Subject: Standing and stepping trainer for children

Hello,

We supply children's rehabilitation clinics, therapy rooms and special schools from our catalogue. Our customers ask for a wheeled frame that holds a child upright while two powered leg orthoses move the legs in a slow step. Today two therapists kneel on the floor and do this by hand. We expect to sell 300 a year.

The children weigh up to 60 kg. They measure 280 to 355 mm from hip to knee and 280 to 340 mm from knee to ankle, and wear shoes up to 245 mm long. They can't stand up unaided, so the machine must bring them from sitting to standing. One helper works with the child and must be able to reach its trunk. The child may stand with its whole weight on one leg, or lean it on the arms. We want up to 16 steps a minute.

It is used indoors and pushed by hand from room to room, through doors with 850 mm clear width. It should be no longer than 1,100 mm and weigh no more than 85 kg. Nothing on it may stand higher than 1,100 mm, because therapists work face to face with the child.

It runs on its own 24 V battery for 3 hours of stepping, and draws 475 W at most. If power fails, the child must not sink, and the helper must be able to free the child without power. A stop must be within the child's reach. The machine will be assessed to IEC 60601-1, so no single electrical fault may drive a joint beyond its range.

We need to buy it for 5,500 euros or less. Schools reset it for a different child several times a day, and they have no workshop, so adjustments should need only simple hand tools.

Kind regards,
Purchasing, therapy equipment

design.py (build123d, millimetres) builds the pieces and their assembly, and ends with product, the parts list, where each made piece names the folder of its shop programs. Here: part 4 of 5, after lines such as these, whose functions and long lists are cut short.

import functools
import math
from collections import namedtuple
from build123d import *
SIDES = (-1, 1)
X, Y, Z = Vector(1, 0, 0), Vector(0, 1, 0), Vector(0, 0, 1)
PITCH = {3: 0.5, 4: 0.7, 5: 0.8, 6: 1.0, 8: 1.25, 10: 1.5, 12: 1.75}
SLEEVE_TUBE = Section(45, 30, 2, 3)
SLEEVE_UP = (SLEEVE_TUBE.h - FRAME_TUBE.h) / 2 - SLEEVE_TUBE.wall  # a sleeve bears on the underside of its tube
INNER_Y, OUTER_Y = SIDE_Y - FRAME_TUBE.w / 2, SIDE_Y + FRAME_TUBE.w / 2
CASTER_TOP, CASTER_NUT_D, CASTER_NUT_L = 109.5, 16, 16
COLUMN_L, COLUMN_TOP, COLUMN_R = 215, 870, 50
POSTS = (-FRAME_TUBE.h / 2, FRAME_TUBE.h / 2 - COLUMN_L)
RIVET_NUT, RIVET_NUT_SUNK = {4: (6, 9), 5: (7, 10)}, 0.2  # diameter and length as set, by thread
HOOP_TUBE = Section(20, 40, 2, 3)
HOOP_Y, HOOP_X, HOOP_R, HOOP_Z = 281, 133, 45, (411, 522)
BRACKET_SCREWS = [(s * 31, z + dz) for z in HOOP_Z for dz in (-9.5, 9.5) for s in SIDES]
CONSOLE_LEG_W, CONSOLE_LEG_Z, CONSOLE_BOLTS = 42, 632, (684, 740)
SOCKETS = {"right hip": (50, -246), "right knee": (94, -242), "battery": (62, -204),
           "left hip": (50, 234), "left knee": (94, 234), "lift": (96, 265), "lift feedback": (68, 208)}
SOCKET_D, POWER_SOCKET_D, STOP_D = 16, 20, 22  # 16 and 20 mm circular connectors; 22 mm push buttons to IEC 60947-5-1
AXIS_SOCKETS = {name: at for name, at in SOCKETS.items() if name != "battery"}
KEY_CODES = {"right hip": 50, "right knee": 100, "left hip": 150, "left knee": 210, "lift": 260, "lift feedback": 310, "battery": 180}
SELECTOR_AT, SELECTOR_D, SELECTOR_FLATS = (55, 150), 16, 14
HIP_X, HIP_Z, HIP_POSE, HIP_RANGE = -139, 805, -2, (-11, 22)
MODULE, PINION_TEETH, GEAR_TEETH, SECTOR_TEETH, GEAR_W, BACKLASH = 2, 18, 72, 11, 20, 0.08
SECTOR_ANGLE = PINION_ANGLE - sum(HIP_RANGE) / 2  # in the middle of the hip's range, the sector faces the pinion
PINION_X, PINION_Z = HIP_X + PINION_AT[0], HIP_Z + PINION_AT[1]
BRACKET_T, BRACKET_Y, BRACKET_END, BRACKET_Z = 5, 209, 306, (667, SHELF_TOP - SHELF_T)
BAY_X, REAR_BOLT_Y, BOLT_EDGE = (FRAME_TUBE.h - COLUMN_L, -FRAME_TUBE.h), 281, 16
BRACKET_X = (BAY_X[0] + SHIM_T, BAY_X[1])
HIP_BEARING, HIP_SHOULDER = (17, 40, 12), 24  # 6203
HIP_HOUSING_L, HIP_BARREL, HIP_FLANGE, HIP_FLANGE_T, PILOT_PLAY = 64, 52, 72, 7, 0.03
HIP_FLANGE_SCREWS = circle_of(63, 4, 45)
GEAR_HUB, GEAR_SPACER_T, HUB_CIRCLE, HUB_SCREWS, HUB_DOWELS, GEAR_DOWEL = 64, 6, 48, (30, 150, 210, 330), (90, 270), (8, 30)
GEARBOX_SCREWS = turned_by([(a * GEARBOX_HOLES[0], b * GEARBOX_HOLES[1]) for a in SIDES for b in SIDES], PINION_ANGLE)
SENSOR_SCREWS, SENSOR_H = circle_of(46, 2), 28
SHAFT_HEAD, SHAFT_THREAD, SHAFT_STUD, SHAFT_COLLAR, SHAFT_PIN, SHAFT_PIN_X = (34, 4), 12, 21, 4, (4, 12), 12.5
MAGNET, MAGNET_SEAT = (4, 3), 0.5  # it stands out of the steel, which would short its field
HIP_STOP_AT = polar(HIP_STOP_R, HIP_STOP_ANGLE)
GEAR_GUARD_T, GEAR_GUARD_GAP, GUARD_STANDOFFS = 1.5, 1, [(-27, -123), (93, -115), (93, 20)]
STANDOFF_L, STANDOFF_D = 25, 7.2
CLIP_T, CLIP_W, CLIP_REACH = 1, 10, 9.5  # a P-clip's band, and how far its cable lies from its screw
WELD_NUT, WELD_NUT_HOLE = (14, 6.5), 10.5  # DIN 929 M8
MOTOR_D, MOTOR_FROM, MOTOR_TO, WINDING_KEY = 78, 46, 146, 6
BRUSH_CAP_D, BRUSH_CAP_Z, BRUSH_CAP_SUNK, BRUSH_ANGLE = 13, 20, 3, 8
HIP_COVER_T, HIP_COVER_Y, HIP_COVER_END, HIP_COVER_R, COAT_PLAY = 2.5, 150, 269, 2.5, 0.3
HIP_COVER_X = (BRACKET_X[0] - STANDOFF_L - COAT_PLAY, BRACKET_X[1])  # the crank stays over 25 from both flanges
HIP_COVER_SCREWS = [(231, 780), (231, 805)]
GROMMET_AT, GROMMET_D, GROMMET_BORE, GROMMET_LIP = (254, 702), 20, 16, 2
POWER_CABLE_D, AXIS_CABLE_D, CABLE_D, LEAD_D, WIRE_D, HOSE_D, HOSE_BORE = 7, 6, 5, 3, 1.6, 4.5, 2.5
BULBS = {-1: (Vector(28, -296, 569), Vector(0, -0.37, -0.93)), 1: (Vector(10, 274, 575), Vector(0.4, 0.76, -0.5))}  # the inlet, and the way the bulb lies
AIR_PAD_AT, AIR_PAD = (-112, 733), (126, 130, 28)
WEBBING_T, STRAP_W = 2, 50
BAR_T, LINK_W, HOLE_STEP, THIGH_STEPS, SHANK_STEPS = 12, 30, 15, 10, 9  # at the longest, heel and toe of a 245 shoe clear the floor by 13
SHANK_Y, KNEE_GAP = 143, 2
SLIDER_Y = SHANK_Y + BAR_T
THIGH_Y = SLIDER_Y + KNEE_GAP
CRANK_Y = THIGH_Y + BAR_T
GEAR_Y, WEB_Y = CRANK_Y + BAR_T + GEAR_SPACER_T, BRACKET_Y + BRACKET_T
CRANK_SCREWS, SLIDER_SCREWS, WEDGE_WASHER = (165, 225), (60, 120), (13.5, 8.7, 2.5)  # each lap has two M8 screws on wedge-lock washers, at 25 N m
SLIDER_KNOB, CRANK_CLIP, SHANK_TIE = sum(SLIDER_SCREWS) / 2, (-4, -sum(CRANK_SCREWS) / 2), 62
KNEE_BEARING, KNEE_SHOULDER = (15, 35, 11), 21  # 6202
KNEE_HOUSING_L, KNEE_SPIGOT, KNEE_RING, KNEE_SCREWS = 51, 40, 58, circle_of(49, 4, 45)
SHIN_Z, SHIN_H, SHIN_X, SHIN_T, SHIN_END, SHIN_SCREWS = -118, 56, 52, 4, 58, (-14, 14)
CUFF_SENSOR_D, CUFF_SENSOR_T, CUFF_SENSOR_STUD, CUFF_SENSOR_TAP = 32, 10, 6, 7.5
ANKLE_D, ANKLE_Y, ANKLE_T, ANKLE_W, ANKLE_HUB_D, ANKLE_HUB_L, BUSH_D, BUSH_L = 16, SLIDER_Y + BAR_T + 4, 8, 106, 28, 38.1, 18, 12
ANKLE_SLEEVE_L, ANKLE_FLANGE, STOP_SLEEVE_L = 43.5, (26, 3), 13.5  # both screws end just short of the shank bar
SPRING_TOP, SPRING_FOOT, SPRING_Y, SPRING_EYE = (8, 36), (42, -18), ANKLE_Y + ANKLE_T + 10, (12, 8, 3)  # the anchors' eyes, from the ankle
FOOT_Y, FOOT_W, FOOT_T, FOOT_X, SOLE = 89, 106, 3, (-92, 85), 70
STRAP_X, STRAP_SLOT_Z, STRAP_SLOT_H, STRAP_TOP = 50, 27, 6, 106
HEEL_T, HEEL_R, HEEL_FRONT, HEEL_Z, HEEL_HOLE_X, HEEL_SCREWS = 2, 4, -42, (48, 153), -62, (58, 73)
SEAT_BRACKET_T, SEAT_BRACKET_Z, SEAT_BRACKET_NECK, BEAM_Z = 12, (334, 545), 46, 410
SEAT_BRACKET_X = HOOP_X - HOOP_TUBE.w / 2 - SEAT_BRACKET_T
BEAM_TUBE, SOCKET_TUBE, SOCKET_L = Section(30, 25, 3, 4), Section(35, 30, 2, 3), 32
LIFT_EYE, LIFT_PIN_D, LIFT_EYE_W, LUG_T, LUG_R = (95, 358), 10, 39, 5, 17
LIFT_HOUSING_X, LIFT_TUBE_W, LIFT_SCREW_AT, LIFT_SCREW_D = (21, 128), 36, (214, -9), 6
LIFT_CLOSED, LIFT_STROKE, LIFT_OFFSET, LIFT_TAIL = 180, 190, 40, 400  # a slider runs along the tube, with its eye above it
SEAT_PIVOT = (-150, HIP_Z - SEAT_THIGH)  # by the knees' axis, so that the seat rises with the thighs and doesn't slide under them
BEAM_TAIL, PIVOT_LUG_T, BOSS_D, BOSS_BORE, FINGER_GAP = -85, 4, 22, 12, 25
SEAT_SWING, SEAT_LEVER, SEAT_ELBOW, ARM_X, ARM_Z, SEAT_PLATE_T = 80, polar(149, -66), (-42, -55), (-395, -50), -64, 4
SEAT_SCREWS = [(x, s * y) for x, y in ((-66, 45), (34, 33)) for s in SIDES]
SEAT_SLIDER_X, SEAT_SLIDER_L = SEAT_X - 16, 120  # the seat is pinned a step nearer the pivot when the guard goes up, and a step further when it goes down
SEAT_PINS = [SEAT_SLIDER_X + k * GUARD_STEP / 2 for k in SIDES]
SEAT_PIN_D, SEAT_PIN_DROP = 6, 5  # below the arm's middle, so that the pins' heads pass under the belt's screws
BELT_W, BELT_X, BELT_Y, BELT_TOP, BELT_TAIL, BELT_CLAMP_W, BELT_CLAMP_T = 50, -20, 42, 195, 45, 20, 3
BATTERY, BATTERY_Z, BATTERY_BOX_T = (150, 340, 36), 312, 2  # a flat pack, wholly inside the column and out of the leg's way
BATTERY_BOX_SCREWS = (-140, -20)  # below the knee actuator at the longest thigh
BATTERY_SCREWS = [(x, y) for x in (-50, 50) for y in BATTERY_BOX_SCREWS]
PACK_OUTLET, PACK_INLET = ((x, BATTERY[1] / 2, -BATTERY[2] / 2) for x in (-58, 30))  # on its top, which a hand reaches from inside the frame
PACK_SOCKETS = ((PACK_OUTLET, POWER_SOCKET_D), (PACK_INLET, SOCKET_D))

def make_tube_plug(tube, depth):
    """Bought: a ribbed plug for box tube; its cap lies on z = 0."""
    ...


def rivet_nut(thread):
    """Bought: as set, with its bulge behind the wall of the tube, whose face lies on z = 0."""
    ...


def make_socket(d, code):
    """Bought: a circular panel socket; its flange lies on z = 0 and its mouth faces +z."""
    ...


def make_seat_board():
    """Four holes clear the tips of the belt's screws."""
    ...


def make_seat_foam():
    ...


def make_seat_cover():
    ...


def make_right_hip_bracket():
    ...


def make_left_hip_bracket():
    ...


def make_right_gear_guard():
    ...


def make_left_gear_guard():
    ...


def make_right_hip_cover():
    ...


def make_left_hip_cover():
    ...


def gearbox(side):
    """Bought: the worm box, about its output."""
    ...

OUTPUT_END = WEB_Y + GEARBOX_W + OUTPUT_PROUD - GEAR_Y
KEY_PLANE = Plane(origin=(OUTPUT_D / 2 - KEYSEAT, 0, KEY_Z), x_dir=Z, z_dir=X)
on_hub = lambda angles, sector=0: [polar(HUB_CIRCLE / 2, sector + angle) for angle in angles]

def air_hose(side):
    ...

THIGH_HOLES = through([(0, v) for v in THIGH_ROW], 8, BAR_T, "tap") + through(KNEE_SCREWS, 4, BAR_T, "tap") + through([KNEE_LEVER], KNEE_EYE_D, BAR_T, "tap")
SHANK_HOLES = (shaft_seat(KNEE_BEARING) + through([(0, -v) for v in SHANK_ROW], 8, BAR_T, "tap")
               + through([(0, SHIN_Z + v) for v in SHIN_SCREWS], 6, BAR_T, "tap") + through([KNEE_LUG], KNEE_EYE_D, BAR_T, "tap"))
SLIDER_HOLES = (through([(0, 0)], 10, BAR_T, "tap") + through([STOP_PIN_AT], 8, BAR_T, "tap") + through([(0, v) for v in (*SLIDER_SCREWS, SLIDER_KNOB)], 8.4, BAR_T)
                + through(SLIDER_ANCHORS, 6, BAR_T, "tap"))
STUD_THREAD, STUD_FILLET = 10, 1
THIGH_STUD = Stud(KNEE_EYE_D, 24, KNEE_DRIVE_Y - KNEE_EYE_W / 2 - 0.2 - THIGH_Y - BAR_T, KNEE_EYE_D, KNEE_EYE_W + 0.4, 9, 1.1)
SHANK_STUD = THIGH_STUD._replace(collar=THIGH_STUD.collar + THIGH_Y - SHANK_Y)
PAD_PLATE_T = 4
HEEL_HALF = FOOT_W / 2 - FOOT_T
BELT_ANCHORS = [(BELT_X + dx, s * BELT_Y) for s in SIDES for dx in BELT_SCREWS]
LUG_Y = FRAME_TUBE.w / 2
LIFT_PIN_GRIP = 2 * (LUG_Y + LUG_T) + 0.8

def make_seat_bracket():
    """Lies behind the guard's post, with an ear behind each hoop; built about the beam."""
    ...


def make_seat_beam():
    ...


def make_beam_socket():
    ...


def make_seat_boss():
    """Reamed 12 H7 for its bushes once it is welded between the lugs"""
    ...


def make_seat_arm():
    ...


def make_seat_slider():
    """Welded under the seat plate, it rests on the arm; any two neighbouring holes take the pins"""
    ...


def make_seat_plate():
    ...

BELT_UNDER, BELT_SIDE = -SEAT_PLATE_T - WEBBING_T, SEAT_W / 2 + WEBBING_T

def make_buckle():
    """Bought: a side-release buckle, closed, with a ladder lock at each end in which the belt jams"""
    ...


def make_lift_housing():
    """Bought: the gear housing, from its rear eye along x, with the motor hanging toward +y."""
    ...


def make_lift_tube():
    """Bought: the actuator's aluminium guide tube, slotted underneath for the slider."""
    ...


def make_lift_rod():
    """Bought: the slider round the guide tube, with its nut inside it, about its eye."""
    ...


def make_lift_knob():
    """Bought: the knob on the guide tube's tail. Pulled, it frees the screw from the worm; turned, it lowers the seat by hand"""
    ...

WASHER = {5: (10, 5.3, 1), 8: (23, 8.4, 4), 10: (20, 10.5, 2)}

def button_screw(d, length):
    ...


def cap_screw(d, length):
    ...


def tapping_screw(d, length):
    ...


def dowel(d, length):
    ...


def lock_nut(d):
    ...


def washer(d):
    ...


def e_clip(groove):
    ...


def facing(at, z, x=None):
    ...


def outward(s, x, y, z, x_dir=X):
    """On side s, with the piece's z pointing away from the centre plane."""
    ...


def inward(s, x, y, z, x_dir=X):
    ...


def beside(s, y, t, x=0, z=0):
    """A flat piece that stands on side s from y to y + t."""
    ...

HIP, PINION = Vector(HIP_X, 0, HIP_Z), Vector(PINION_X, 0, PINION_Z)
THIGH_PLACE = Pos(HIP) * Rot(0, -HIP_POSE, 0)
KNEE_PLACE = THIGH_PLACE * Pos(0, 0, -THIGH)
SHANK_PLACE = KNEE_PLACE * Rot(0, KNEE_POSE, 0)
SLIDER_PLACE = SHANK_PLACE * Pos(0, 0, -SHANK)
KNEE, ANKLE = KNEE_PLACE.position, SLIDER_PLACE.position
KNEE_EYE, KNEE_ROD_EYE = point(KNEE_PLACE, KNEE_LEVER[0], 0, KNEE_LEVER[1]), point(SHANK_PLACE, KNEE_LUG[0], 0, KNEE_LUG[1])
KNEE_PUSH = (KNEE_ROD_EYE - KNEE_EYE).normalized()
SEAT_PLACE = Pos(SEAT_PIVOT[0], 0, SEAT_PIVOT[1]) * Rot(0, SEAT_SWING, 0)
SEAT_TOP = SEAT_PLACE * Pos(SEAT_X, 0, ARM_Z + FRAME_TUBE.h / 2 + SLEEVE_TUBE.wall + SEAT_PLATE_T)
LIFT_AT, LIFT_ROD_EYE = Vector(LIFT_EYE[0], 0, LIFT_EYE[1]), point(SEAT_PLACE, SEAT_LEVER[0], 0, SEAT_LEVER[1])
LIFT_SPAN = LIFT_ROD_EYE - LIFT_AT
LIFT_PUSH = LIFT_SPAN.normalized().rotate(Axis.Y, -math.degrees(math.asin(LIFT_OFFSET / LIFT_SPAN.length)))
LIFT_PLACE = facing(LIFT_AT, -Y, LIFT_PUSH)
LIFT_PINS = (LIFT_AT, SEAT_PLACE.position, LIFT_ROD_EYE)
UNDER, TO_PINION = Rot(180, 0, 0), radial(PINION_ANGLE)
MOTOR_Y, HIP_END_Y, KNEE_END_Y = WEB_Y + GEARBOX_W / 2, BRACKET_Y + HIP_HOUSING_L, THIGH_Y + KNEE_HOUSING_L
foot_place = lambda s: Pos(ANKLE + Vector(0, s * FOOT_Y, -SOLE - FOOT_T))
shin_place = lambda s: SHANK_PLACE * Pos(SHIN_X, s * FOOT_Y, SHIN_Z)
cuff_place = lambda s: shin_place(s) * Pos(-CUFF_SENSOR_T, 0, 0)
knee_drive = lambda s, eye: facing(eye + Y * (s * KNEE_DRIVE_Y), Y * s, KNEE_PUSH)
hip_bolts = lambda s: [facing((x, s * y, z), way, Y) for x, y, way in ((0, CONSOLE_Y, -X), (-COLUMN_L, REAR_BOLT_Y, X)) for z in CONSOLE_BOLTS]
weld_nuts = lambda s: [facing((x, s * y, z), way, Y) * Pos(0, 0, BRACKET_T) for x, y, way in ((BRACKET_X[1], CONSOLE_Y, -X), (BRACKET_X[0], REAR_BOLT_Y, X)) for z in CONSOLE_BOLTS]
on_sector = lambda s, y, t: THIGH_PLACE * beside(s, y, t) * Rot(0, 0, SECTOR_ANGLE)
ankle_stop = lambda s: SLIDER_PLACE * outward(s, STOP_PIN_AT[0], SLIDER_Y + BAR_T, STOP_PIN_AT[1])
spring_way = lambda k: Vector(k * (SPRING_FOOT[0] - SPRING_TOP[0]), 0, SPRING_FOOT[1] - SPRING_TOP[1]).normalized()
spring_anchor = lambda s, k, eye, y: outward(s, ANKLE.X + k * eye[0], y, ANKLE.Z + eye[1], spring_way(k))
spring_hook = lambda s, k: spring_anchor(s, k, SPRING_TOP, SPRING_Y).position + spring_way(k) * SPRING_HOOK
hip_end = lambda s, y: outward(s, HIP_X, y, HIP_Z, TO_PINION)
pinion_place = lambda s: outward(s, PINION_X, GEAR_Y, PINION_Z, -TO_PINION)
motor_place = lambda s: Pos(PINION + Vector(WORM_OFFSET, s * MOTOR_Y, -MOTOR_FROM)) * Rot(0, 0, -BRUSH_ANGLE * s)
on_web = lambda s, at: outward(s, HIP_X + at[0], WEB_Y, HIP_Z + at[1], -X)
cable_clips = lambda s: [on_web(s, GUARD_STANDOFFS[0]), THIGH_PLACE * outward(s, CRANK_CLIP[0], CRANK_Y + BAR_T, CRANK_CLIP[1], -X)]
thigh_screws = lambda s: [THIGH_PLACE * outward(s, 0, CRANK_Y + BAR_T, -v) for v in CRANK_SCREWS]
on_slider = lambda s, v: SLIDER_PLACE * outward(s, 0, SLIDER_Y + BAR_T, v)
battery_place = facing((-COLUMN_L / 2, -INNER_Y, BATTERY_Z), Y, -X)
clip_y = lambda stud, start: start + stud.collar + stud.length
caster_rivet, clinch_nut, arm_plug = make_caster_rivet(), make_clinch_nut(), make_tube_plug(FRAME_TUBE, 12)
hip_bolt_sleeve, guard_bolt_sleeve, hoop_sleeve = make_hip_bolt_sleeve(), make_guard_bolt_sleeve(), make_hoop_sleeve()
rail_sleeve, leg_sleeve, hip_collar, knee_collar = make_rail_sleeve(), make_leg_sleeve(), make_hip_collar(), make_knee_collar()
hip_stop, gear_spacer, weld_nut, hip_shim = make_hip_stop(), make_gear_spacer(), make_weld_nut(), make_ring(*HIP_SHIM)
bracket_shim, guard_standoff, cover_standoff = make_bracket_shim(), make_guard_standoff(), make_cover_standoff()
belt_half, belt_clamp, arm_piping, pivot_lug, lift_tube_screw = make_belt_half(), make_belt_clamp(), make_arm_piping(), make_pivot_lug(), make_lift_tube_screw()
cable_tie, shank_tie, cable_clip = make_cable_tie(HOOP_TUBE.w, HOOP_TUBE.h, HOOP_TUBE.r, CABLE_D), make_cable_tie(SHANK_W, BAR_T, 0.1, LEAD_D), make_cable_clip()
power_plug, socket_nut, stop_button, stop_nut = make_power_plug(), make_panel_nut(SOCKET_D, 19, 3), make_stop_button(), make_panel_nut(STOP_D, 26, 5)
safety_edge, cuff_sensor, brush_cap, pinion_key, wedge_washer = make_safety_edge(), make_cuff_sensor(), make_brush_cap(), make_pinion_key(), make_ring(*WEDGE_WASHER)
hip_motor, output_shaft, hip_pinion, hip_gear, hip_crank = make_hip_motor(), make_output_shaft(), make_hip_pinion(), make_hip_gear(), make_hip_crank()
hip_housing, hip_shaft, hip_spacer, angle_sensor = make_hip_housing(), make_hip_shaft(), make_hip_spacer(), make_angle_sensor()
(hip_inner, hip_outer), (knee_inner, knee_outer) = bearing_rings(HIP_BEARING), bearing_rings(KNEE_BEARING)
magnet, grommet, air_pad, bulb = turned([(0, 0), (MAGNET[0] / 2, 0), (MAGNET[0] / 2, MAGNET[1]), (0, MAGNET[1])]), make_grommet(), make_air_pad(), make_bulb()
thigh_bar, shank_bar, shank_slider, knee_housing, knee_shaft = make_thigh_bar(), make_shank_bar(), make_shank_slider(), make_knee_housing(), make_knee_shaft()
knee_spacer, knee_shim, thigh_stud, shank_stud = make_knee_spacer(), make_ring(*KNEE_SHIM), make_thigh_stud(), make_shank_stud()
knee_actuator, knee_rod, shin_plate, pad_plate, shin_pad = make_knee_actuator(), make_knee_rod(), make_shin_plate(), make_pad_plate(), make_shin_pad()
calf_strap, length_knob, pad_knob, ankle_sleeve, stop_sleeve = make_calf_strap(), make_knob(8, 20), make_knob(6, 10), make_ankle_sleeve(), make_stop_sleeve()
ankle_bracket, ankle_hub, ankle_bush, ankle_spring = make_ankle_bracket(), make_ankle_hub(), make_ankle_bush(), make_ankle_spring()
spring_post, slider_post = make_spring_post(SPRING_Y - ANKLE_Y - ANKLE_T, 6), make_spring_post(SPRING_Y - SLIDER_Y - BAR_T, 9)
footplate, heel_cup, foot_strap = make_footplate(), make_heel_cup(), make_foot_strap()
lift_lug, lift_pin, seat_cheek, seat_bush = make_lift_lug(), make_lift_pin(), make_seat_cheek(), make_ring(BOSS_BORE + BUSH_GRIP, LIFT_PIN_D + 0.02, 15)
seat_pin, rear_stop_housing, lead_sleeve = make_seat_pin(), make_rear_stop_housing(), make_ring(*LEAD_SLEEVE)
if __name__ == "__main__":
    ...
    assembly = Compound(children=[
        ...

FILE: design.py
        battery_place * facing(PACK_OUTLET, Y) * make_socket(POWER_SOCKET_D, KEY_CODES["battery"]),  # Pack socket-1
        battery_place * facing(PACK_OUTLET, Y) * power_plug,  # Pack plug-1
        battery_place * facing(PACK_INLET, Y) * make_socket(SOCKET_D, KEY_CODES["battery"]),  # Charge socket-1
        *[battery_place * Pos(*at, BATTERY_BOX_T) * button_screw(5, 10) for at in BATTERY_SCREWS],  # Battery screw
        *[inward(-1, x, INNER_Y, BATTERY_Z + dz) * rivet_nut(5) for x in POSTS for dz in BATTERY_BOX_SCREWS],  # Box rivet nut
        *[inward(-1, x, INNER_Y - BATTERY_BOX_T, BATTERY_Z + dz) * button_screw(5, 16) for x in POSTS for dz in BATTERY_BOX_SCREWS],  # Battery box screw
        Pos(HIP - Y * BRACKET_Y) * make_right_hip_bracket(),  # Right hip bracket-1
        Pos(HIP + Y * BRACKET_Y) * make_left_hip_bracket(),  # Left hip bracket-1
        *[on_web(s, HIP_STOP_AT) * UNDER * hip_stop for s in SIDES],  # Hip stop
        Pos(HIP - Y * (BRACKET_Y - STANDOFF_L)) * make_right_gear_guard(),  # Right gear guard-1
        Pos(HIP + Y * (BRACKET_Y - STANDOFF_L)) * make_left_gear_guard(),  # Left gear guard-1
        *[outward(s, HIP_X + x, BRACKET_Y - STANDOFF_L, HIP_Z + z) * guard_standoff for s in SIDES for x, z in GUARD_STANDOFFS],  # Guard standoff
        *[on_web(s, at) * button_screw(4, 12) for s in SIDES for at in GUARD_STANDOFFS[1:]],  # Gear guard screw
        *[place * cable_clip for s in SIDES for place in cable_clips(s)],  # Cable clip
        *[place * Pos(0, 0, 2 * CLIP_T) * button_screw(4, 12) for s in SIDES for place in cable_clips(s)],  # Cable clip screw
        *[facing((BAY_X[0], s * REAR_BOLT_Y, sum(CONSOLE_BOLTS) / 2), X, Y * s) * bracket_shim for s in SIDES],  # Bracket shim
        *[place * weld_nut for s in SIDES for place in weld_nuts(s)],  # Weld nut
        *[place * hip_bolt_sleeve for s in SIDES for place in hip_bolts(s)],  # Hip bolt sleeve
        *[facing((-COLUMN_L, s * REAR_BOLT_Y, z), -X) * button_screw(8, 40) for s in SIDES for z in CONSOLE_BOLTS],  # Hip bolt

        Pos(PINION - Y * WEB_Y) * gearbox(-1),  # Right gearbox-1
        Pos(PINION + Y * WEB_Y) * gearbox(1),  # Left gearbox-1
        *[motor_place(s) * hip_motor for s in SIDES],  # Hip motor
        *[motor_place(s) * facing((k * (MOTOR_D / 2 - BRUSH_CAP_SUNK), 0, MOTOR_FROM - MOTOR_TO + BRUSH_CAP_Z), X * k, Y) * brush_cap for s in SIDES for k in SIDES],  # Brush cap
        *[pinion_place(s) * output_shaft for s in SIDES],  # Output shaft
        *[inward(s, PINION_X + x, BRACKET_Y, PINION_Z + z) * button_screw(6, 16) for s in SIDES for x, z in GEARBOX_SCREWS],  # Gearbox screw
        *[pinion_place(s) * hip_pinion for s in SIDES],  # Hip pinion
        *[pinion_place(s) * KEY_PLANE.location * pinion_key for s in SIDES],  # Pinion key
        *[pinion_place(s) * Pos(0, 0, OUTPUT_END) * washer(8) for s in SIDES],  # Pinion washer
        *[pinion_place(s) * Pos(0, 0, OUTPUT_END + WASHER[8][2]) * button_screw(8, 20) for s in SIDES],  # Pinion screw
        *[hip_end(s, BRACKET_Y) * hip_housing for s in SIDES],  # Hip housing
        *[hip_end(s, WEB_Y + HIP_FLANGE_T) * Pos(*at) * cap_screw(5, 12) for s in SIDES for at in HIP_FLANGE_SCREWS],  # Hip housing screw
        *[hip_end(s, y) * hip_outer for s in SIDES for y in (BRACKET_Y, HIP_END_Y - HIP_BEARING[2])],  # Hip outer ring
        *[hip_end(s, y) * hip_inner for s in SIDES for y in (BRACKET_Y, HIP_END_Y - HIP_BEARING[2])],  # Hip inner ring
        *[hip_end(s, BRACKET_Y + HIP_BEARING[2]) * hip_spacer for s in SIDES],  # Hip spacer
        *[THIGH_PLACE * outward(s, 0, CRANK_Y, 0) * hip_shaft for s in SIDES],  # Hip shaft
        *[THIGH_PLACE * outward(s, SHAFT_PIN_X, CRANK_Y - SHAFT_HEAD[1], 0) * dowel(*SHAFT_PIN) for s in SIDES],  # Hip shaft pin
        *[hip_end(s, GEAR_Y + GEAR_W) * hip_shim for s in SIDES],  # Hip shim
        *[hip_end(s, HIP_END_Y) * hip_collar for s in SIDES],  # Hip collar
        *[hip_end(s, HIP_END_Y + SHAFT_COLLAR) * lock_nut(SHAFT_THREAD) for s in SIDES],  # Hip nut
        *[hip_end(s, HIP_END_Y + SHAFT_STUD - MAGNET_SEAT) * magnet for s in SIDES],  # Hip magnet
        *[hip_end(s, HIP_END_Y) * angle_sensor for s in SIDES],  # Hip sensor
        *[hip_end(s, HIP_END_Y + 2) * Pos(*at) * button_screw(3, 8) for s in SIDES for at in SENSOR_SCREWS],  # Hip sensor screw
        *[on_sector(s, GEAR_Y, GEAR_W) * hip_gear for s in SIDES],  # Hip gear
        *[on_sector(s, CRANK_Y + BAR_T, GEAR_SPACER_T) * gear_spacer for s in SIDES],  # Gear spacer
        *[THIGH_PLACE * beside(s, CRANK_Y, BAR_T) * hip_crank for s in SIDES],  # Hip crank
        *[THIGH_PLACE * inward(s, x, CRANK_Y, z) * cap_screw(6, 30) for s in SIDES for x, z in on_hub(HUB_SCREWS, SECTOR_ANGLE)],  # Gear screw
        *[THIGH_PLACE * outward(s, x, CRANK_Y, z) * dowel(*GEAR_DOWEL) for s in SIDES for x, z in on_hub(HUB_DOWELS, SECTOR_ANGLE)],  # Gear dowel
        Pos(sum(HIP_COVER_X) / 2, 0, 0) * make_right_hip_cover(),  # Right hip cover-1
        Pos(sum(HIP_COVER_X) / 2, 0, 0) * make_left_hip_cover(),  # Left hip cover-1
        *[facing((BRACKET_X[0], s * y, z), -X) * cover_standoff for s in SIDES for y, z in HIP_COVER_SCREWS],  # Cover standoff
        *[facing((x + k * HIP_COVER_T, s * y, z), X * k) * button_screw(5, 8) for s in SIDES for k, x in zip(SIDES, HIP_COVER_X) for y, z in HIP_COVER_SCREWS],  # Hip cover screw
        *[facing((BRACKET_X[1], s * GROMMET_AT[0], GROMMET_AT[1]), X) * grommet for s in SIDES],  # Grommet
        *[inward(s, AIR_PAD_AT[0], HIP_COVER_Y, AIR_PAD_AT[1], X * s) * air_pad for s in SIDES],  # Air pad
        *[facing(at, -way, way.cross(Z).cross(way) if s > 0 else X) * bulb for s, (at, way) in BULBS.items()],  # Bulb
        Pos() * air_hose(-1),  # Right hose-1
        Pos() * air_hose(1),  # Left hose-1
        *[KNEE_PLACE * beside(s, THIGH_Y, BAR_T) * thigh_bar for s in SIDES],  # Thigh bar
        *[place * wedge_washer for s in SIDES for place in thigh_screws(s)],  # Thigh washer
        *[place * Pos(0, 0, WEDGE_WASHER[2]) * button_screw(8, 25) for s in SIDES for place in thigh_screws(s)],  # Thigh screw
        *[KNEE_PLACE * outward(s, 0, THIGH_Y, 0) * knee_housing for s in SIDES],  # Knee housing
        *[KNEE_PLACE * outward(s, x, KNEE_END_Y, z) * cap_screw(4, 50) for s in SIDES for x, z in KNEE_SCREWS],  # Knee housing screw
        *[KNEE_PLACE * outward(s, 0, y, 0) * knee_outer for s in SIDES for y in (THIGH_Y, KNEE_END_Y - KNEE_BEARING[2])],  # Knee outer ring
        *[KNEE_PLACE * outward(s, 0, y, 0) * knee_inner for s in SIDES for y in (THIGH_Y, KNEE_END_Y - KNEE_BEARING[2])],  # Knee inner ring
        *[KNEE_PLACE * outward(s, 0, THIGH_Y + KNEE_BEARING[2], 0) * knee_spacer for s in SIDES],  # Knee spacer
        *[KNEE_PLACE * outward(s, 0, SHANK_Y + BAR_T, 0) * knee_shim for s in SIDES],  # Knee shim
        *[SHANK_PLACE * outward(s, 0, SHANK_Y, 0) * knee_shaft for s in SIDES],  # Knee shaft
        *[SHANK_PLACE * outward(s, SHAFT_PIN_X, SHANK_Y - SHAFT_HEAD[1], 0) * dowel(*SHAFT_PIN) for s in SIDES],  # Knee shaft pin
        *[KNEE_PLACE * outward(s, 0, KNEE_END_Y, 0) * knee_collar for s in SIDES],  # Knee collar
        *[KNEE_PLACE * outward(s, 0, KNEE_END_Y + SHAFT_COLLAR, 0) * lock_nut(SHAFT_THREAD) for s in SIDES],  # Knee nut
        *[KNEE_PLACE * outward(s, 0, KNEE_END_Y + SHAFT_STUD - MAGNET_SEAT, 0) * magnet for s in SIDES],  # Knee magnet
        *[KNEE_PLACE * outward(s, 0, KNEE_END_Y, 0) * angle_sensor for s in SIDES],  # Knee sensor
        *[KNEE_PLACE * outward(s, x, KNEE_END_Y + 2, z) * button_screw(3, 8) for s in SIDES for x, z in SENSOR_SCREWS],  # Knee sensor screw
        *[outward(s, KNEE_EYE.X, CRANK_Y, KNEE_EYE.Z) * thigh_stud for s in SIDES],  # Thigh stud
        *[outward(s, KNEE_ROD_EYE.X, SLIDER_Y, KNEE_ROD_EYE.Z) * shank_stud for s in SIDES],  # Shank stud
        *[outward(s, KNEE_EYE.X, clip_y(THIGH_STUD, CRANK_Y), KNEE_EYE.Z, KNEE_PUSH) * e_clip(THIGH_STUD.groove) for s in SIDES],  # Thigh stud clip
        *[outward(s, KNEE_ROD_EYE.X, clip_y(SHANK_STUD, SLIDER_Y), KNEE_ROD_EYE.Z, -KNEE_PUSH) * e_clip(THIGH_STUD.groove) for s in SIDES],  # Shank stud clip
        *[knee_drive(s, KNEE_EYE) * knee_actuator for s in SIDES],  # Knee actuator
        *[knee_drive(s, KNEE_ROD_EYE) * knee_rod for s in SIDES],  # Knee rod
        *[SHANK_PLACE * beside(s, SHANK_Y, BAR_T) * shank_bar for s in SIDES],  # Shank bar
        *[SLIDER_PLACE * beside(s, SLIDER_Y, BAR_T) * shank_slider for s in SIDES],  # Shank slider
        *[on_slider(s, v) * wedge_washer for s in SIDES for v in SLIDER_SCREWS],  # Slider washer
        *[on_slider(s, v) * Pos(0, 0, WEDGE_WASHER[2]) * button_screw(8, 25) for s in SIDES for v in SLIDER_SCREWS],  # Slider screw
        *[on_slider(s, SLIDER_KNOB) * length_knob for s in SIDES],  # Length knob
        *[SHANK_PLACE * facing((0, s * (SHANK_Y + BAR_T / 2), -SHANK_TIE), Z * -s, X) * shank_tie for s in SIDES],  # Shank tie
        *[SHANK_PLACE * facing((0, s * SHANK_Y, SHIN_Z), Z * s, X) * shin_plate for s in SIDES],  # Shin plate
        *[SHANK_PLACE * inward(s, 0, SHANK_Y - SHIN_T, SHIN_Z + v) * button_screw(6, 12) for s in SIDES for v in SHIN_SCREWS],  # Shin screw
        *[shin_place(s) * facing((0, 0, 0), -X) * cuff_sensor for s in SIDES],  # Cuff sensor
        *[cuff_place(s) * calf_strap for s in SIDES],  # Calf strap
        *[cuff_place(s) * facing((-WEBBING_T, 0, 0), -X, Y) * pad_plate for s in SIDES],  # Pad plate
        *[cuff_place(s) * facing((-WEBBING_T - PAD_PLATE_T, 0, 0), -X, Y) * shin_pad for s in SIDES],  # Shin pad
        *[shin_place(s) * facing((SHIN_T, 0, 0), X) * pad_knob for s in SIDES],  # Pad knob
        *[outward(s, ANKLE.X, SLIDER_Y + BAR_T, ANKLE.Z) * ankle_sleeve for s in SIDES],  # Ankle sleeve
        *[outward(s, ANKLE.X, SLIDER_Y + BAR_T + ANKLE_SLEEVE_L, ANKLE.Z) * washer(10) for s in SIDES],  # Ankle washer
        *[outward(s, ANKLE.X, SLIDER_Y + BAR_T + ANKLE_SLEEVE_L + WASHER[10][2], ANKLE.Z) * button_screw(10, 55) for s in SIDES],  # Ankle screw
        *[ankle_stop(s) * stop_sleeve for s in SIDES],  # Stop sleeve
        *[ankle_stop(s) * Pos(0, 0, STOP_SLEEVE_L) * button_screw(8, 25) for s in SIDES],  # Stop screw
        *[Pos(ANKLE + Y * (s * ANKLE_Y)) * Rot(0, 0, 90 - 90 * s) * ankle_bracket for s in SIDES],  # Ankle bracket
        *[outward(s, ANKLE.X, ANKLE_Y, ANKLE.Z) * ankle_hub for s in SIDES],  # Ankle hub
        *[way(s, ANKLE.X, y, ANKLE.Z) * ankle_bush for s in SIDES for way, y in ((inward, ANKLE_Y), (outward, ANKLE_Y + ANKLE_HUB_L))],  # Ankle bush
        *[spring_anchor(s, k, SPRING_FOOT, ANKLE_Y + ANKLE_T) * spring_post for s in SIDES for k in SIDES],  # Spring post
        *[spring_anchor(s, k, SPRING_TOP, SLIDER_Y + BAR_T) * slider_post for s in SIDES for k in SIDES],  # Slider post
        *[facing(spring_hook(s, k), spring_way(k), spring_way(k).cross(Y * k)) * ankle_spring for s in SIDES for k in SIDES],  # Ankle spring
        *[foot_place(s) * footplate for s in SIDES],  # Footplate
        *[foot_place(s) * heel_cup for s in SIDES],  # Heel cup
        *[foot_place(s) * inward(k, HEEL_HOLE_X, HEEL_HALF - HEEL_T, z) * clinch_nut for s in SIDES for k in SIDES for z in HEEL_SCREWS],  # Heel nut
        *[foot_place(s) * outward(k, HEEL_HOLE_X, FOOT_W / 2, z) * washer(5) for s in SIDES for k in SIDES for z in HEEL_SCREWS],  # Heel washer
        *[foot_place(s) * outward(k, HEEL_HOLE_X, FOOT_W / 2 + WASHER[5][2], z) * cap_screw(5, 8) for s in SIDES for k in SIDES for z in HEEL_SCREWS],  # Heel screw
        *[foot_place(s) * Pos(STRAP_X, 0, 0) * foot_strap for s in SIDES],  # Foot strap
        facing((SEAT_BRACKET_X, 0, BEAM_Z), X, Y) * make_seat_bracket(),  # Seat bracket-1
        *[facing((HOOP_X + HOOP_TUBE.w / 2, y, z), -X) * hoop_sleeve for y, z in BRACKET_SCREWS],  # Hoop sleeve
        *[facing((HOOP_X + HOOP_TUBE.w / 2, y, z), X) * button_screw(6, 30) for y, z in BRACKET_SCREWS],  # Seat bracket screw
        Pos(BEAM_TAIL, 0, BEAM_Z) * make_seat_beam(),  # Seat beam-1
        facing((BEAM_TAIL, 0, BEAM_Z), -X, Y) * make_tube_plug(BEAM_TUBE, 6),  # Beam plug-1
        Pos(SEAT_BRACKET_X - SOCKET_L, 0, BEAM_Z + SLEEVE_UP) * make_beam_socket(),  # Beam socket-1
        *[beside(s, LUG_Y, LUG_T, *LIFT_EYE) * lift_lug for s in SIDES],  # Lift lug
        *[beside(s, BEAM_TUBE.w / 2, PIVOT_LUG_T, *SEAT_PIVOT) * pivot_lug for s in SIDES],  # Pivot lug
        inward(-1, SEAT_PIVOT[0], LIFT_EYE_W / 2, SEAT_PIVOT[1]) * make_seat_boss(),  # Seat boss-1
        *[inward(s, SEAT_PIVOT[0], LIFT_EYE_W / 2, SEAT_PIVOT[1]) * seat_bush for s in SIDES],  # Seat bush
        *[inward(-1, at.X, LUG_Y + LUG_T, at.Z) * lift_pin for at in LIFT_PINS],  # Lift pin
        *[outward(1, at.X, LIFT_PIN_GRIP - LUG_Y - LUG_T, at.Z, Z) * e_clip(8) for at in LIFT_PINS],  # Lift pin clip
        LIFT_PLACE * make_lift_housing(),  # Lift housing-1
        LIFT_PLACE * make_lift_tube(),  # Lift tube-1
        *[LIFT_PLACE * facing((*LIFT_SCREW_AT, s * LIFT_TUBE_W / 2), Z * s) * lift_tube_screw for s in SIDES],  # Lift tube screw
        LIFT_PLACE * facing((LIFT_TAIL, 0, 0), X) * make_lift_knob(),  # Lift knob-1
        facing(LIFT_ROD_EYE, -Y, LIFT_PUSH) * make_lift_rod(),  # Lift rod-1
        *[SEAT_PLACE * beside(s, LUG_Y, LUG_T) * seat_cheek for s in SIDES],  # Seat cheek
        SEAT_PLACE * Pos(ARM_X[0], 0, ARM_Z) * make_seat_arm(),  # Seat arm-1
        *[SEAT_PLACE * facing((x, 0, ARM_Z), X * k, Y) * arm_plug for k, x in zip(SIDES, ARM_X)],  # Seat arm plug
        SEAT_PLACE * Pos(SEAT_SLIDER_X - SEAT_SLIDER_L / 2, 0, ARM_Z - SLEEVE_UP) * make_seat_slider(),  # Seat slider-1
        *[SEAT_PLACE * outward(-1, x, SLEEVE_TUBE.w / 2, ARM_Z - SEAT_PIN_DROP) * seat_pin for x in SEAT_PINS],  # Seat pin
        SEAT_TOP * Pos(0, 0, -SEAT_PLATE_T) * make_seat_plate(),  # Seat plate-1
        SEAT_TOP * make_seat_board(),  # Seat board-1
        SEAT_TOP * make_seat_foam(),  # Seat foam-1
        SEAT_TOP * make_seat_cover(),  # Seat cover-1
        *[SEAT_TOP * Pos(*at, -SEAT_PLATE_T) * UNDER * tapping_screw(4.2, 13) for at in SEAT_SCREWS],  # Seat screw
        *[SEAT_TOP * facing((BELT_X, 0, 0), X * s, Y * s) * belt_half for s in SIDES],  # Belt half
        SEAT_TOP * facing((BELT_X, 0, BELT_TOP + 1.5 * WEBBING_T), Z, Y) * make_buckle(),  # Buckle-1
        *[SEAT_TOP * Pos(BELT_X, s * BELT_Y, BELT_UNDER) * UNDER * belt_clamp for s in SIDES],  # Belt clamp
        *[SEAT_TOP * Pos(*at, BELT_UNDER - BELT_CLAMP_T) * UNDER * button_screw(5, 10) for at in BELT_ANCHORS],  # Belt screw
    ])

    WHITE, BLACK, ZINC, VINYL = "#f1f2f6 paint", "black plastic", "zinc steel", "#6a6a68 plastic"
    S235, S355, DC01, C45 = "mild steel S235", "structural steel S355", "steel DC01", "steel C45"
    NAME = {-1: "right", 1: "left"}

    def made(material, finish, *names, **more):
        return {n: {"folder": n.lower().replace(" ", "_"), "material": material, "finish": finish, **more} for n in names}

    def bought(what, *names, **more):
        return {n: {"bought": what, **more} for n in names}

    def plated(what, *names, **more):
        return bought(what, *names, finish=ZINC, **more)

    def thread(d, start, end, male=False, pitch=None):
        return {"male": male, "d": d, "pitch": pitch or PITCH[d], "from": list(start), "to": list(end)}

    def tapped(holes):
        return [thread(h.d, Vector(h.at), Vector(h.at) + Vector(h.along) * h.depth) for h in holes if "tap" in h.kind]

    def stud(name, size):
        return made(C45, ZINC, name, threads=[thread(size.thread, (0, 0, 0), (0, 0, -STUD_THREAD), True)])

    def every(name, count):
        return [f"{name}-{k + 1}" for k in range(count)]

    def own(s, *names):
        """The copies on side s; a name may come with its count on each side. "@" stands for Right or Left."""
        copies = []
        for name, count in (n if isinstance(n, tuple) else (n, 1) for n in names):
            copies += [name.replace("@", NAME[s].title()) + "-1"] if "@" in name else every(name, 2 * count)[count * (s > 0):][:count]
        return copies

    one = lambda s, name: own(s, name)[0]
    both = lambda *names: own(-1, *names) + own(1, *names)
    # The watts are what each drive draws at its rated load
    GEARMOTOR = "two-stage worm gear motor 24 V 220 W 200:1, 50 N m at 13.5 rpm, self-locking, with an 18 mm hollow shaft and a hexagon socket for winding by hand"
    KNEE_DRIVE = ("ball screw linear actuator 24 V 160 W 2200 N 42 mm/s, 75 stroke, holds 4000 N, with limit switches, hard stops, "
                  "and a 6 W power-off brake that has leads of its own and a hand release")
    LIFT_DRIVE = "worm linear actuator with slider 24 V 120 W 3500 N 10 mm/s, 190 stroke, self-locking, with limit switches, Hall pulses and a hand-lowering knob"
    PACK = "lithium-ion battery 24 V 20 Ah in a closed case, with protection board, thermistor, 30 A fuse, outlet and charging socket"
    CASTER, STOP = "medical swivel caster 75 mm, M10 stem, with brake", "emergency stop button 22 mm, latching, 1 NC, with nut"
    REAR_STOP = "emergency stop button 22 mm, latching, 1 NC, in a housing with two ears"
    SELECTOR = "key switch 16 mm, 1 pole, 3 positions, with nut"
    POLES = {"hip": "2 poles of 15 A and 7 of 3 A", "knee": "2 poles of 10 A and 7 of 3 A", "lift": "2 poles of 10 A", "feedback": "4 poles of 3 A"}

    def socket_threads(d):
        return [thread(d, (0, 0, 0), (0, 0, -8), True, 1), thread(d, (0, 0, 2), (0, 0, 8), True, 1)]

    def panel_nut(what, name, d):
        return bought(what, name, finish="chrome", grams=d / 5, threads=[thread(d, (0, 0, 0), (0, 0, 3), pitch=1)])

    def connector(name, d, poles, finish, *more_plugs):
        weight, kind = (d / 16) ** 2, f"{d} mm, {poles}, code key at {KEY_CODES[name]} degrees"
        return {**bought(f"panel socket, {kind}", f"{name.capitalize()} socket", finish="chrome", grams=9 * weight, threads=socket_threads(d)),
                **bought(f"keyed cable plug, {kind}", f"{name.capitalize()} plug", *more_plugs, finish=finish, grams=16 * weight, threads=[thread(d, (0, 0, 3), (0, 0, 8), pitch=1)])}

    connectors = connector("battery", POWER_SOCKET_D, "2 poles of 25 A", BLACK, "Pack plug")
    for name in AXIS_SOCKETS:
        connectors |= connector(name, SOCKET_D, POLES[name.split()[-1]], "white plastic" if name == "lift feedback" else "chrome")
    on_console = lambda part: [f"{name.capitalize()} {part}-1" for name in SOCKETS]

    def rivet_nuts(d, *names):
        return plated(f"steel rivet nut M{d}, flush head", *names, grams=0.3 * d, set=True, threads=[thread(d, (0, 0, -4), (0, 0, -RIVET_NUT[d][1]))])

    pieces = {
        **made(S235, WHITE, "Front bow", "Front sleeve", "Side rail", "Rear collar", "Rear leg", "Kingpin", "Swivel cup", "Caster nut", "Front fork", "Right column", "Left column",
               "Brace", "Loop handle", "Harness strip", "Console hoop", "Console leg", "Bar flange", "Handlebar", "Grip post", "Right hip bracket", "Left hip bracket",
               "Belt clamp", "Pad plate", "Ankle bracket", "Ankle hub", "Footplate", "Beam socket", "Lift lug", "Seat boss", "Seat cheek", "Seat plate", "Seat slider", "Guard bolt sleeve"),
        **made(S355, WHITE, "Guard hoop", "Guard post", "Guard strip", "Right shelf", "Left shelf", "Hip crank", "Shin plate", "Seat bracket", "Seat beam", "Seat arm",
               "Pivot lug", "Hip stop", "Hoop sleeve"),
        **made(S355, ZINC, "Rail sleeve", "Leg sleeve", "Hip bolt sleeve", "Stop sleeve"),
        **made(S235, ZINC, "Gear spacer", "Bracket shim"),
        **made(S355, WHITE, "Thigh bar", threads=tapped(THIGH_HOLES)),
        **made(S355, WHITE, "Shank bar", threads=tapped(SHANK_HOLES)),
        **made(S355, WHITE, "Shank slider", threads=tapped(SLIDER_HOLES)),
        **made("aluminium 5052-H32", WHITE, "Right hip cover", "Left hip cover", "Right gear guard", "Left gear guard", "Column cover", "Console panel", "Heel cup", "Battery box"),
        **made("aluminium 6061-T6", "aluminium", "Hip housing", "Knee housing"),
        **made(C45, "blackened steel", "Hip pinion", "Hip gear"),
        **made("alloy steel 42CrMo4", ZINC, "Hip shaft", "Knee shaft", "Ankle sleeve", "Lift pin"),
        **made("free-cutting steel 11SMnPb30", ZINC, "Hip spacer", "Knee spacer", "Hip collar", "Knee collar"),
        **stud("Thigh stud", THIGH_STUD), **stud("Shank stud", SHANK_STUD),
        **made("spring steel", ZINC, "Ankle spring"),
        **made("acrylic", "clear", "Tray"),
        **made("plywood", "birch", "Arm board", "Seat board"),
        **made("foam", "#d9cfa8 plastic", "Arm foam", "Seat foam"),
        **made("foam", BLACK, "Shin pad"),
        **made("leather", VINYL, "Arm cover", "Seat cover"),  # vinyl leathercloth
        **made("fabric", BLACK, "Belt half", "Calf strap", "Foot strap"),  # webbing, with hook and loop sewn on the straps
        **made("FR4", "green plastic", "Controller"),
        **bought(GEARMOTOR, "Right gearbox", finish="aluminium", grams=1900, threads=[thread(6, (x, 0, z), (x, -12, z)) for x, z in GEARBOX_SCREWS]),
        **bought(GEARMOTOR, "Left gearbox", finish="aluminium", grams=1900, threads=[thread(6, (x, 0, z), (x, 12, z)) for x, z in GEARBOX_SCREWS]),
        **bought(GEARMOTOR, "Hip motor", finish="#8b8a88 paint", grams=2100),
        **bought(GEARMOTOR, "Brush cap", finish=BLACK, grams=1),
        **bought(GEARMOTOR, "Output shaft", finish="steel", grams=290),
        **bought(KNEE_DRIVE, "Knee actuator", finish=BLACK, grams=1500),
        **bought(KNEE_DRIVE, "Knee rod", finish="steel", grams=200),
        **bought(LIFT_DRIVE, "Lift housing", finish="#1c1e22 plastic", grams=1500),
        **bought(LIFT_DRIVE, "Lift tube", finish="#8e9094 paint", grams=750),
        **bought(LIFT_DRIVE, "Lift tube screw", finish=ZINC, grams=0.4),
        **bought(LIFT_DRIVE, "Lift knob", finish="#a3141f plastic", grams=20),
        **bought(LIFT_DRIVE, "Lift rod", finish="aluminium", grams=230),
        **bought("magnetic angle sensor 5 V, 12 bit, two channels of opposite slope, cup housing", "Hip sensor", "Knee sensor", finish=BLACK, grams=14),
        **bought("pancake force sensor 32 x 10, 200 N push and pull, overload stops to 1000 N, 5 V, output 0.5 to 4.5 V", "Cuff sensor", finish="aluminium", grams=25,
                 threads=[thread(6, (0, 0, 0), (0, 0, CUFF_SENSOR_TAP)), thread(5, (0, 0, CUFF_SENSOR_T), (0, 0, CUFF_SENSOR_T + CUFF_SENSOR_STUD), True)]),
        **bought("clip-on safety edge 10 x 18, 220 long, for 3 mm sheet, with 8k2 end resistor and lead", "Safety edge", finish="black rubber", material="rubber EPDM", grams=45),
        **bought("MAGNET 4x3", "Hip magnet", "Knee magnet"),  # magnetised across its diameter
        **bought(PACK, "Pack socket", finish="chrome", grams=18, threads=socket_threads(POWER_SOCKET_D)),
        **bought(PACK, "Charge socket", finish="chrome", grams=12, threads=socket_threads(SOCKET_D)[:1]),
        **bought(PACK, "Battery", finish=BLACK, grams=3600, threads=[thread(5, (x, y, 0), (x, y, -10)) for x, y in BATTERY_SCREWS] + [
            thread(d, at, Vector(at) - Y * 10, pitch=1) for at, d in PACK_SOCKETS]),
        **bought("touch screen 4.3 inch, serial, 5 V 1.5 W", "Touch screen", finish=BLACK, grams=130),
        **bought("SWITCH rocker", "Main switch"),
        **bought(SELECTOR, "Weight selector", finish="chrome", grams=25, threads=[thread(SELECTOR_D, (0, 0, 0), (0, 0, -22), True, 1)]),
        **panel_nut(SELECTOR, "Selector nut", SELECTOR_D),
        **bought(STOP, "Stop button", finish="#a3141f plastic", grams=40, threads=[thread(STOP_D, (0, 0, 0), (0, 0, -12), True, 1)]),
        **bought(STOP, "Stop button nut", finish=BLACK, grams=2, threads=[thread(STOP_D, (0, 0, 0), (0, 0, 5), pitch=1)]),
        **bought(REAR_STOP, "Rear stop", finish="#a3141f plastic", grams=40),
        **bought(REAR_STOP, "Rear stop housing", finish="#e0b416 plastic", grams=30),
        **bought("nylon tube 4 x 6, 28 long", "Lead sleeve", finish=BLACK, material="PA6", grams=0.5),
        **plated("ball lock pin 6 x 45", "Seat pin", grams=30),
        **connectors,
        **panel_nut("panel nut M16 x 1", "Socket nut", SOCKET_D), **panel_nut("panel nut M20 x 1", "Battery socket nut", POWER_SOCKET_D),
        **bought(CASTER, "Caster stem", finish="white plastic", grams=60, threads=[thread(10, (0, 0, CASTER_TOP), (0, 0, CASTER_TOP + 14), True)]),
        **bought(CASTER, "Caster body", finish="white plastic", grams=120),
        **bought(CASTER, "Caster axle", finish=BLACK, grams=20),
        **bought(CASTER, "Caster rivet", finish=BLACK, grams=1),
        **bought(CASTER, "Caster wheel", finish="#56608c plastic", grams=100),
        **bought(CASTER, "Brake pedal", finish="#45463f plastic", grams=25),
        **bought("rubber wheel 70 x 26 with axle bush", "Front wheel", finish="black rubber", grams=110),
        **bought("rubber wheel 70 x 26 with axle bush", "Axle bush", finish=ZINC, grams=18),
        **bought("double-row ball bearing 3000-2RS, 10 x 26 x 12", "Swivel inner ring", "Swivel outer ring", finish="steel", grams=12),
        **bought("BEARING 6203", "Hip inner ring", "Hip outer ring"),
        **bought("BEARING 6202", "Knee inner ring", "Knee outer ring"),
        **bought("flanged plain bearing 16 x 18 x 12, steel with a bronze and PTFE lining", "Ankle bush", finish="steel", material=DC01, grams=6),
        **bought("wrapped bronze plain bearing 10 x 12 x 15", "Seat bush", finish="bronze", material="phosphor bronze", grams=4),
        **bought("ribbed tube plug 35 x 20", "Leg plug", finish="white plastic", material="LDPE", grams=4),
        **bought("ribbed tube plug 30 x 25", "Beam plug", finish="white plastic", material="LDPE", grams=3),
        **bought("ribbed tube plug 40 x 25", "Seat arm plug", finish="white plastic", material="LDPE", grams=5),
        **bought("foam grip for 22 mm tube, 30 outside, 200 long", "Bar grip", finish="#232325 rubber", material="foam", grams=22),
        **bought("foam grip for 22 mm tube, 30 outside, 109 long", "Upright grip", finish="#232325 rubber", material="foam", grams=13),
        **bought("piping cord 2 mm in leathercloth", "Arm piping", finish="#3f3f3e plastic", material="fabric", grams=1),
        **bought("air cushion 126 x 130 in cloth cover", "Air pad", finish="black rubber", material="fabric", grams=60),
        **bought("inflation bulb with release valve", "Bulb", finish="#232325 rubber", material="rubber", grams=40),
        **bought("rubber hose 2.5 x 4.5", "Right hose", "Left hose", finish="#232325 rubber", material="rubber", grams=4, tube=HOSE_D),
        **bought("split rubber grommet 20 x 16 x 5", "Grommet", finish="black rubber", material="rubber", grams=2),
        **bought("side-release buckle for 50 mm webbing", "Buckle", finish=BLACK, material="acetal (POM)", grams=25),

        **bought("cable tie 3 x 200", "Cable tie", "Shank tie", finish=BLACK, material="PA6", grams=1, flexible=True),
        **bought("nylon P-clip for 6 mm cable, M4", "Cable clip", finish=BLACK, material="PA6", grams=0.6),
        **bought("nylon spacer 3.2 x 7 x 5", "Board spacer", finish="white plastic", material="PA6", grams=0.2),
        **bought("star knob 32, M8 x 20", "Length knob", finish=BLACK, grams=18, threads=[thread(8, (0, 0, 0), (0, 0, -20), True)]),
        **bought("star knob 24, M6 x 10", "Pad knob", finish=BLACK, grams=8, threads=[thread(6, (0, 0, 0), (0, 0, -10), True)]),
        **plated("spring anchor with eye, M6, 10 high", "Spring post", grams=4, threads=[thread(6, (0, 0, 0), (0, 0, -6), True)]),
        **plated("spring anchor with eye, M6, 22 high", "Slider post", grams=13, threads=[thread(6, (0, 0, 0), (0, 0, -9), True)]),
        **plated("blind self-clinching standoff M4 x 25", "Guard standoff", grams=7, threads=[thread(4, (0, 0, STANDOFF_L), (0, 0, STANDOFF_L - 10))]),
        **plated("hexagon standoff M5 x 25, male and female", "Cover standoff", grams=10,
                 threads=[thread(5, (0, 0, 0), (0, 0, -7), True), thread(5, (0, 0, STANDOFF_L), (0, 0, STANDOFF_L - 10))]),
        # Screws and studs in tapped holes of the hips, legs, kingpins and seat go in with medium thread locker, and so do the dome nuts.
        # Thigh and slider screws go in without it, as their wedge-lock washers secure them
        **plated("ISO7380 M3x8", "Hip sensor screw", "Knee sensor screw"),
        **plated("ISO7380 M3x16", "Board screw"),
        **plated("ISO7380 M4x12", "Cover screw", "Tray screw", "Panel screw", "Gear guard screw", "Cable clip screw", "Rear stop screw"),
        **plated("ISO7380 M5x8", "Hip cover screw"),
        **plated("ISO7380 M5x10", "Battery screw", "Belt screw"),
        **plated("ISO7380 M5x16", "Flange screw", "Battery box screw"),
        **plated("ISO4017 M5x16", "Shelf screw"),  # a spanner reaches it behind the arm pad
        **plated("ISO7380 M6x12", "Shin screw"),
        **plated("ISO7380 M6x16", "Gearbox screw"),
        **plated("ISO7380 M6x20", "Guard bolt"),
        **plated("ISO7380 M6x30", "Seat bracket screw"),
        **plated("ISO7380 M6x40", "Leg bolt"),
        **plated("ISO7380 M6x50", "Sleeve bolt"),
        **plated("ISO7380 M8x20", "Pinion screw"),
        **plated("ISO7380 M8x25", "Stop screw"),
        **plated("ISO7380 M8x40", "Hip bolt"),
        **plated("ISO7380 M8x55", "Axle bolt"),
        **plated("ISO7380 M8x80", "Console bolt"),
        **plated("ISO7380 M10x25", "Kingpin screw"),
        **plated("ISO7380 M10x55", "Ankle screw"),
        **plated("ISO7380 M8x25", "Thigh screw", "Slider screw"),  # class 10.9; the heads are outside and the tips sunk, so that nothing rubs the leg
        **plated("wedge-lock washer pair M8, 8.7 x 13.5 x 2.5", "Thigh washer", "Slider washer", grams=1.5),
        **plated("heavy washer DIN 6340, 8.4 x 23 x 4", "Pinion washer", grams=11),
        **bought("parallel key DIN 6885 A 6 x 6 x 50", "Pinion key", finish="steel", material=C45, grams=14),
        **bought("ISO4762 M4x50", "Knee housing screw"),
        **bought("ISO4762 M5x12", "Hip housing screw"),
        **bought("ISO4762 M5x8", "Heel screw", finish="blackened steel"),
        **bought("ISO4762 M6x30", "Gear screw"),
        **bought("ISO2338 4x12", "Hip shaft pin", "Knee shaft pin"),
        **bought("ISO2338 8x30", "Gear dowel"),
        **plated("TAPPING 4.2x13", "Pad screw", "Seat screw"),
        **plated("ISO10511 M3", "Board nut"),
        **plated("ISO7040 M6", "Leg nut"),
        **plated("ISO7040 M8", "Axle nut"),
        **plated("ISO7040 M12", "Hip nut", "Knee nut"),
        **bought("DIN1587 M6", "Sleeve nut", finish="white paint"),
        **plated("CLINCH M5", "Heel nut"),
        **rivet_nuts(4, "Cover rivet nut", "Console rivet nut", "Rear stop rivet nut"), **rivet_nuts(5, "Flange rivet nut", "Shelf rivet nut", "Box rivet nut"),
        **bought("hexagon weld nut M8, unplated", "Weld nut", finish=WHITE, material=S235, grams=6, threads=[thread(8, (0, 0, -0.9), (0, 0, WELD_NUT[1]))]),
        **bought("ISO7089 M5", "Heel washer", finish="blackened steel"),
        **plated("ISO7089 M10", "Ankle washer"),
        **bought("DIN6799 9", "Thigh stud clip", "Shank stud clip"),
        **bought("DIN6799 8", "Lift pin clip"),
        **plated("spacer ring 15 x 21 x 2", "Knee shim", grams=2.6),
        **plated("spacer ring 17 x 24 x 2", "Hip shim", grams=3.5),
    }

    bodies = {"frame": ["Front bow-1"],
              "seat": ["Seat arm-1", *both("Seat cheek", "Seat arm plug", "Seat pin"), "Seat slider-1", "Seat plate-1", "Seat board-1", "Seat foam-1", "Seat cover-1",
                       *every("Seat screw", 4), *both("Belt half", "Belt clamp", ("Belt screw", 2)), "Buckle-1", "Lift pin-2", "Lift pin-3", "Lift pin clip-2", "Lift pin clip-3"],
              "lift case": ["Lift housing-1", "Lift tube-1", *both("Lift tube screw"), "Lift knob-1"], "lift rod": ["Lift rod-1"]}
    hinge = lambda name, on, moves, at, axis, **more: {"name": name, "type": "hinge", "on": on, "moves": moves, "at": at, "axis": axis, **more}
    reach = lambda length, shortest, stroke: [shortest - length, shortest + stroke - length]
    joints = [hinge("seat lift", "frame", "seat", SEAT_PLACE.position, Y, range=[-SEAT_SWING, 0]),
              hinge("lift swing", "frame", "lift case", LIFT_AT, Y),
              {"name": "lift stroke", "type": "slide", "on": "lift case", "moves": "lift rod", "at": LIFT_ROD_EYE, "axis": LIFT_PUSH, "range": reach(LIFT_SPAN.dot(LIFT_PUSH), LIFT_CLOSED, LIFT_STROKE)}]
    loops = [{"between": ["lift rod", "seat"], "at": LIFT_ROD_EYE, "axis": Y}]
    # Lift: 3500 N on a lever of 99 mm at the least, less the pins' friction; 10 mm/s gives 4 degrees a second
    drives = [{"joint": "seat lift", "by": ["Lift housing-1", "Lift rod-1"], "rated": 335, "peak": 335, "speed": 4, "brake": True}]
    # Frames are MIG welded in jigs
    # "glue": the pad covers are also stapled under their boards, and the air pads hold by self-adhesive hook and loop
    # "tie": the foot straps close by hook and loop, and the belt jams in the buckle's ladder locks
    # "press": tube plugs grip by ribs, clinch nuts and standoffs by a serrated shank and dowels by their m6 fit, all drawn at the size of their holes
    joins = [[a, b, "weld"] for a, b in [
        ("Guard post-1", "Guard hoop-1"), ("Guard post-1", "Guard hoop-2"), ("Seat beam-1", "Seat bracket-1"), ("Beam socket-1", "Seat bracket-1"),
        ("Beam socket-1", "Seat beam-1"), ("Seat plate-1", "Seat slider-1"), *[(copy, f"Guard hoop-{k // 4 + 1}") for k, copy in enumerate(every("Hoop sleeve", 8))]]]
    joins += [["Seat foam-1", "Seat board-1", "glue"], ["Seat cover-1", "Seat foam-1", "glue"],
              ["Touch screen-1", "Console panel-1", "snap"], ["Main switch-1", "Console panel-1", "snap"], *[[tie, "Guard hoop-1", "tie"] for tie in every("Cable tie", 3)]]
    joins += [["Beam plug-1", "Seat beam-1", "press"], *[[copy, "Seat arm-1", "press"] for copy in both("Seat arm plug")],
              *[[copy, "Right column-1", "crimp"] for copy in every("Box rivet nut", 4)], *[[copy, "Console hoop-1", "crimp"] for copy in every("Console rivet nut", 12)]]
    stops, couples, springs, wheels, flows = [], [], [], [], []
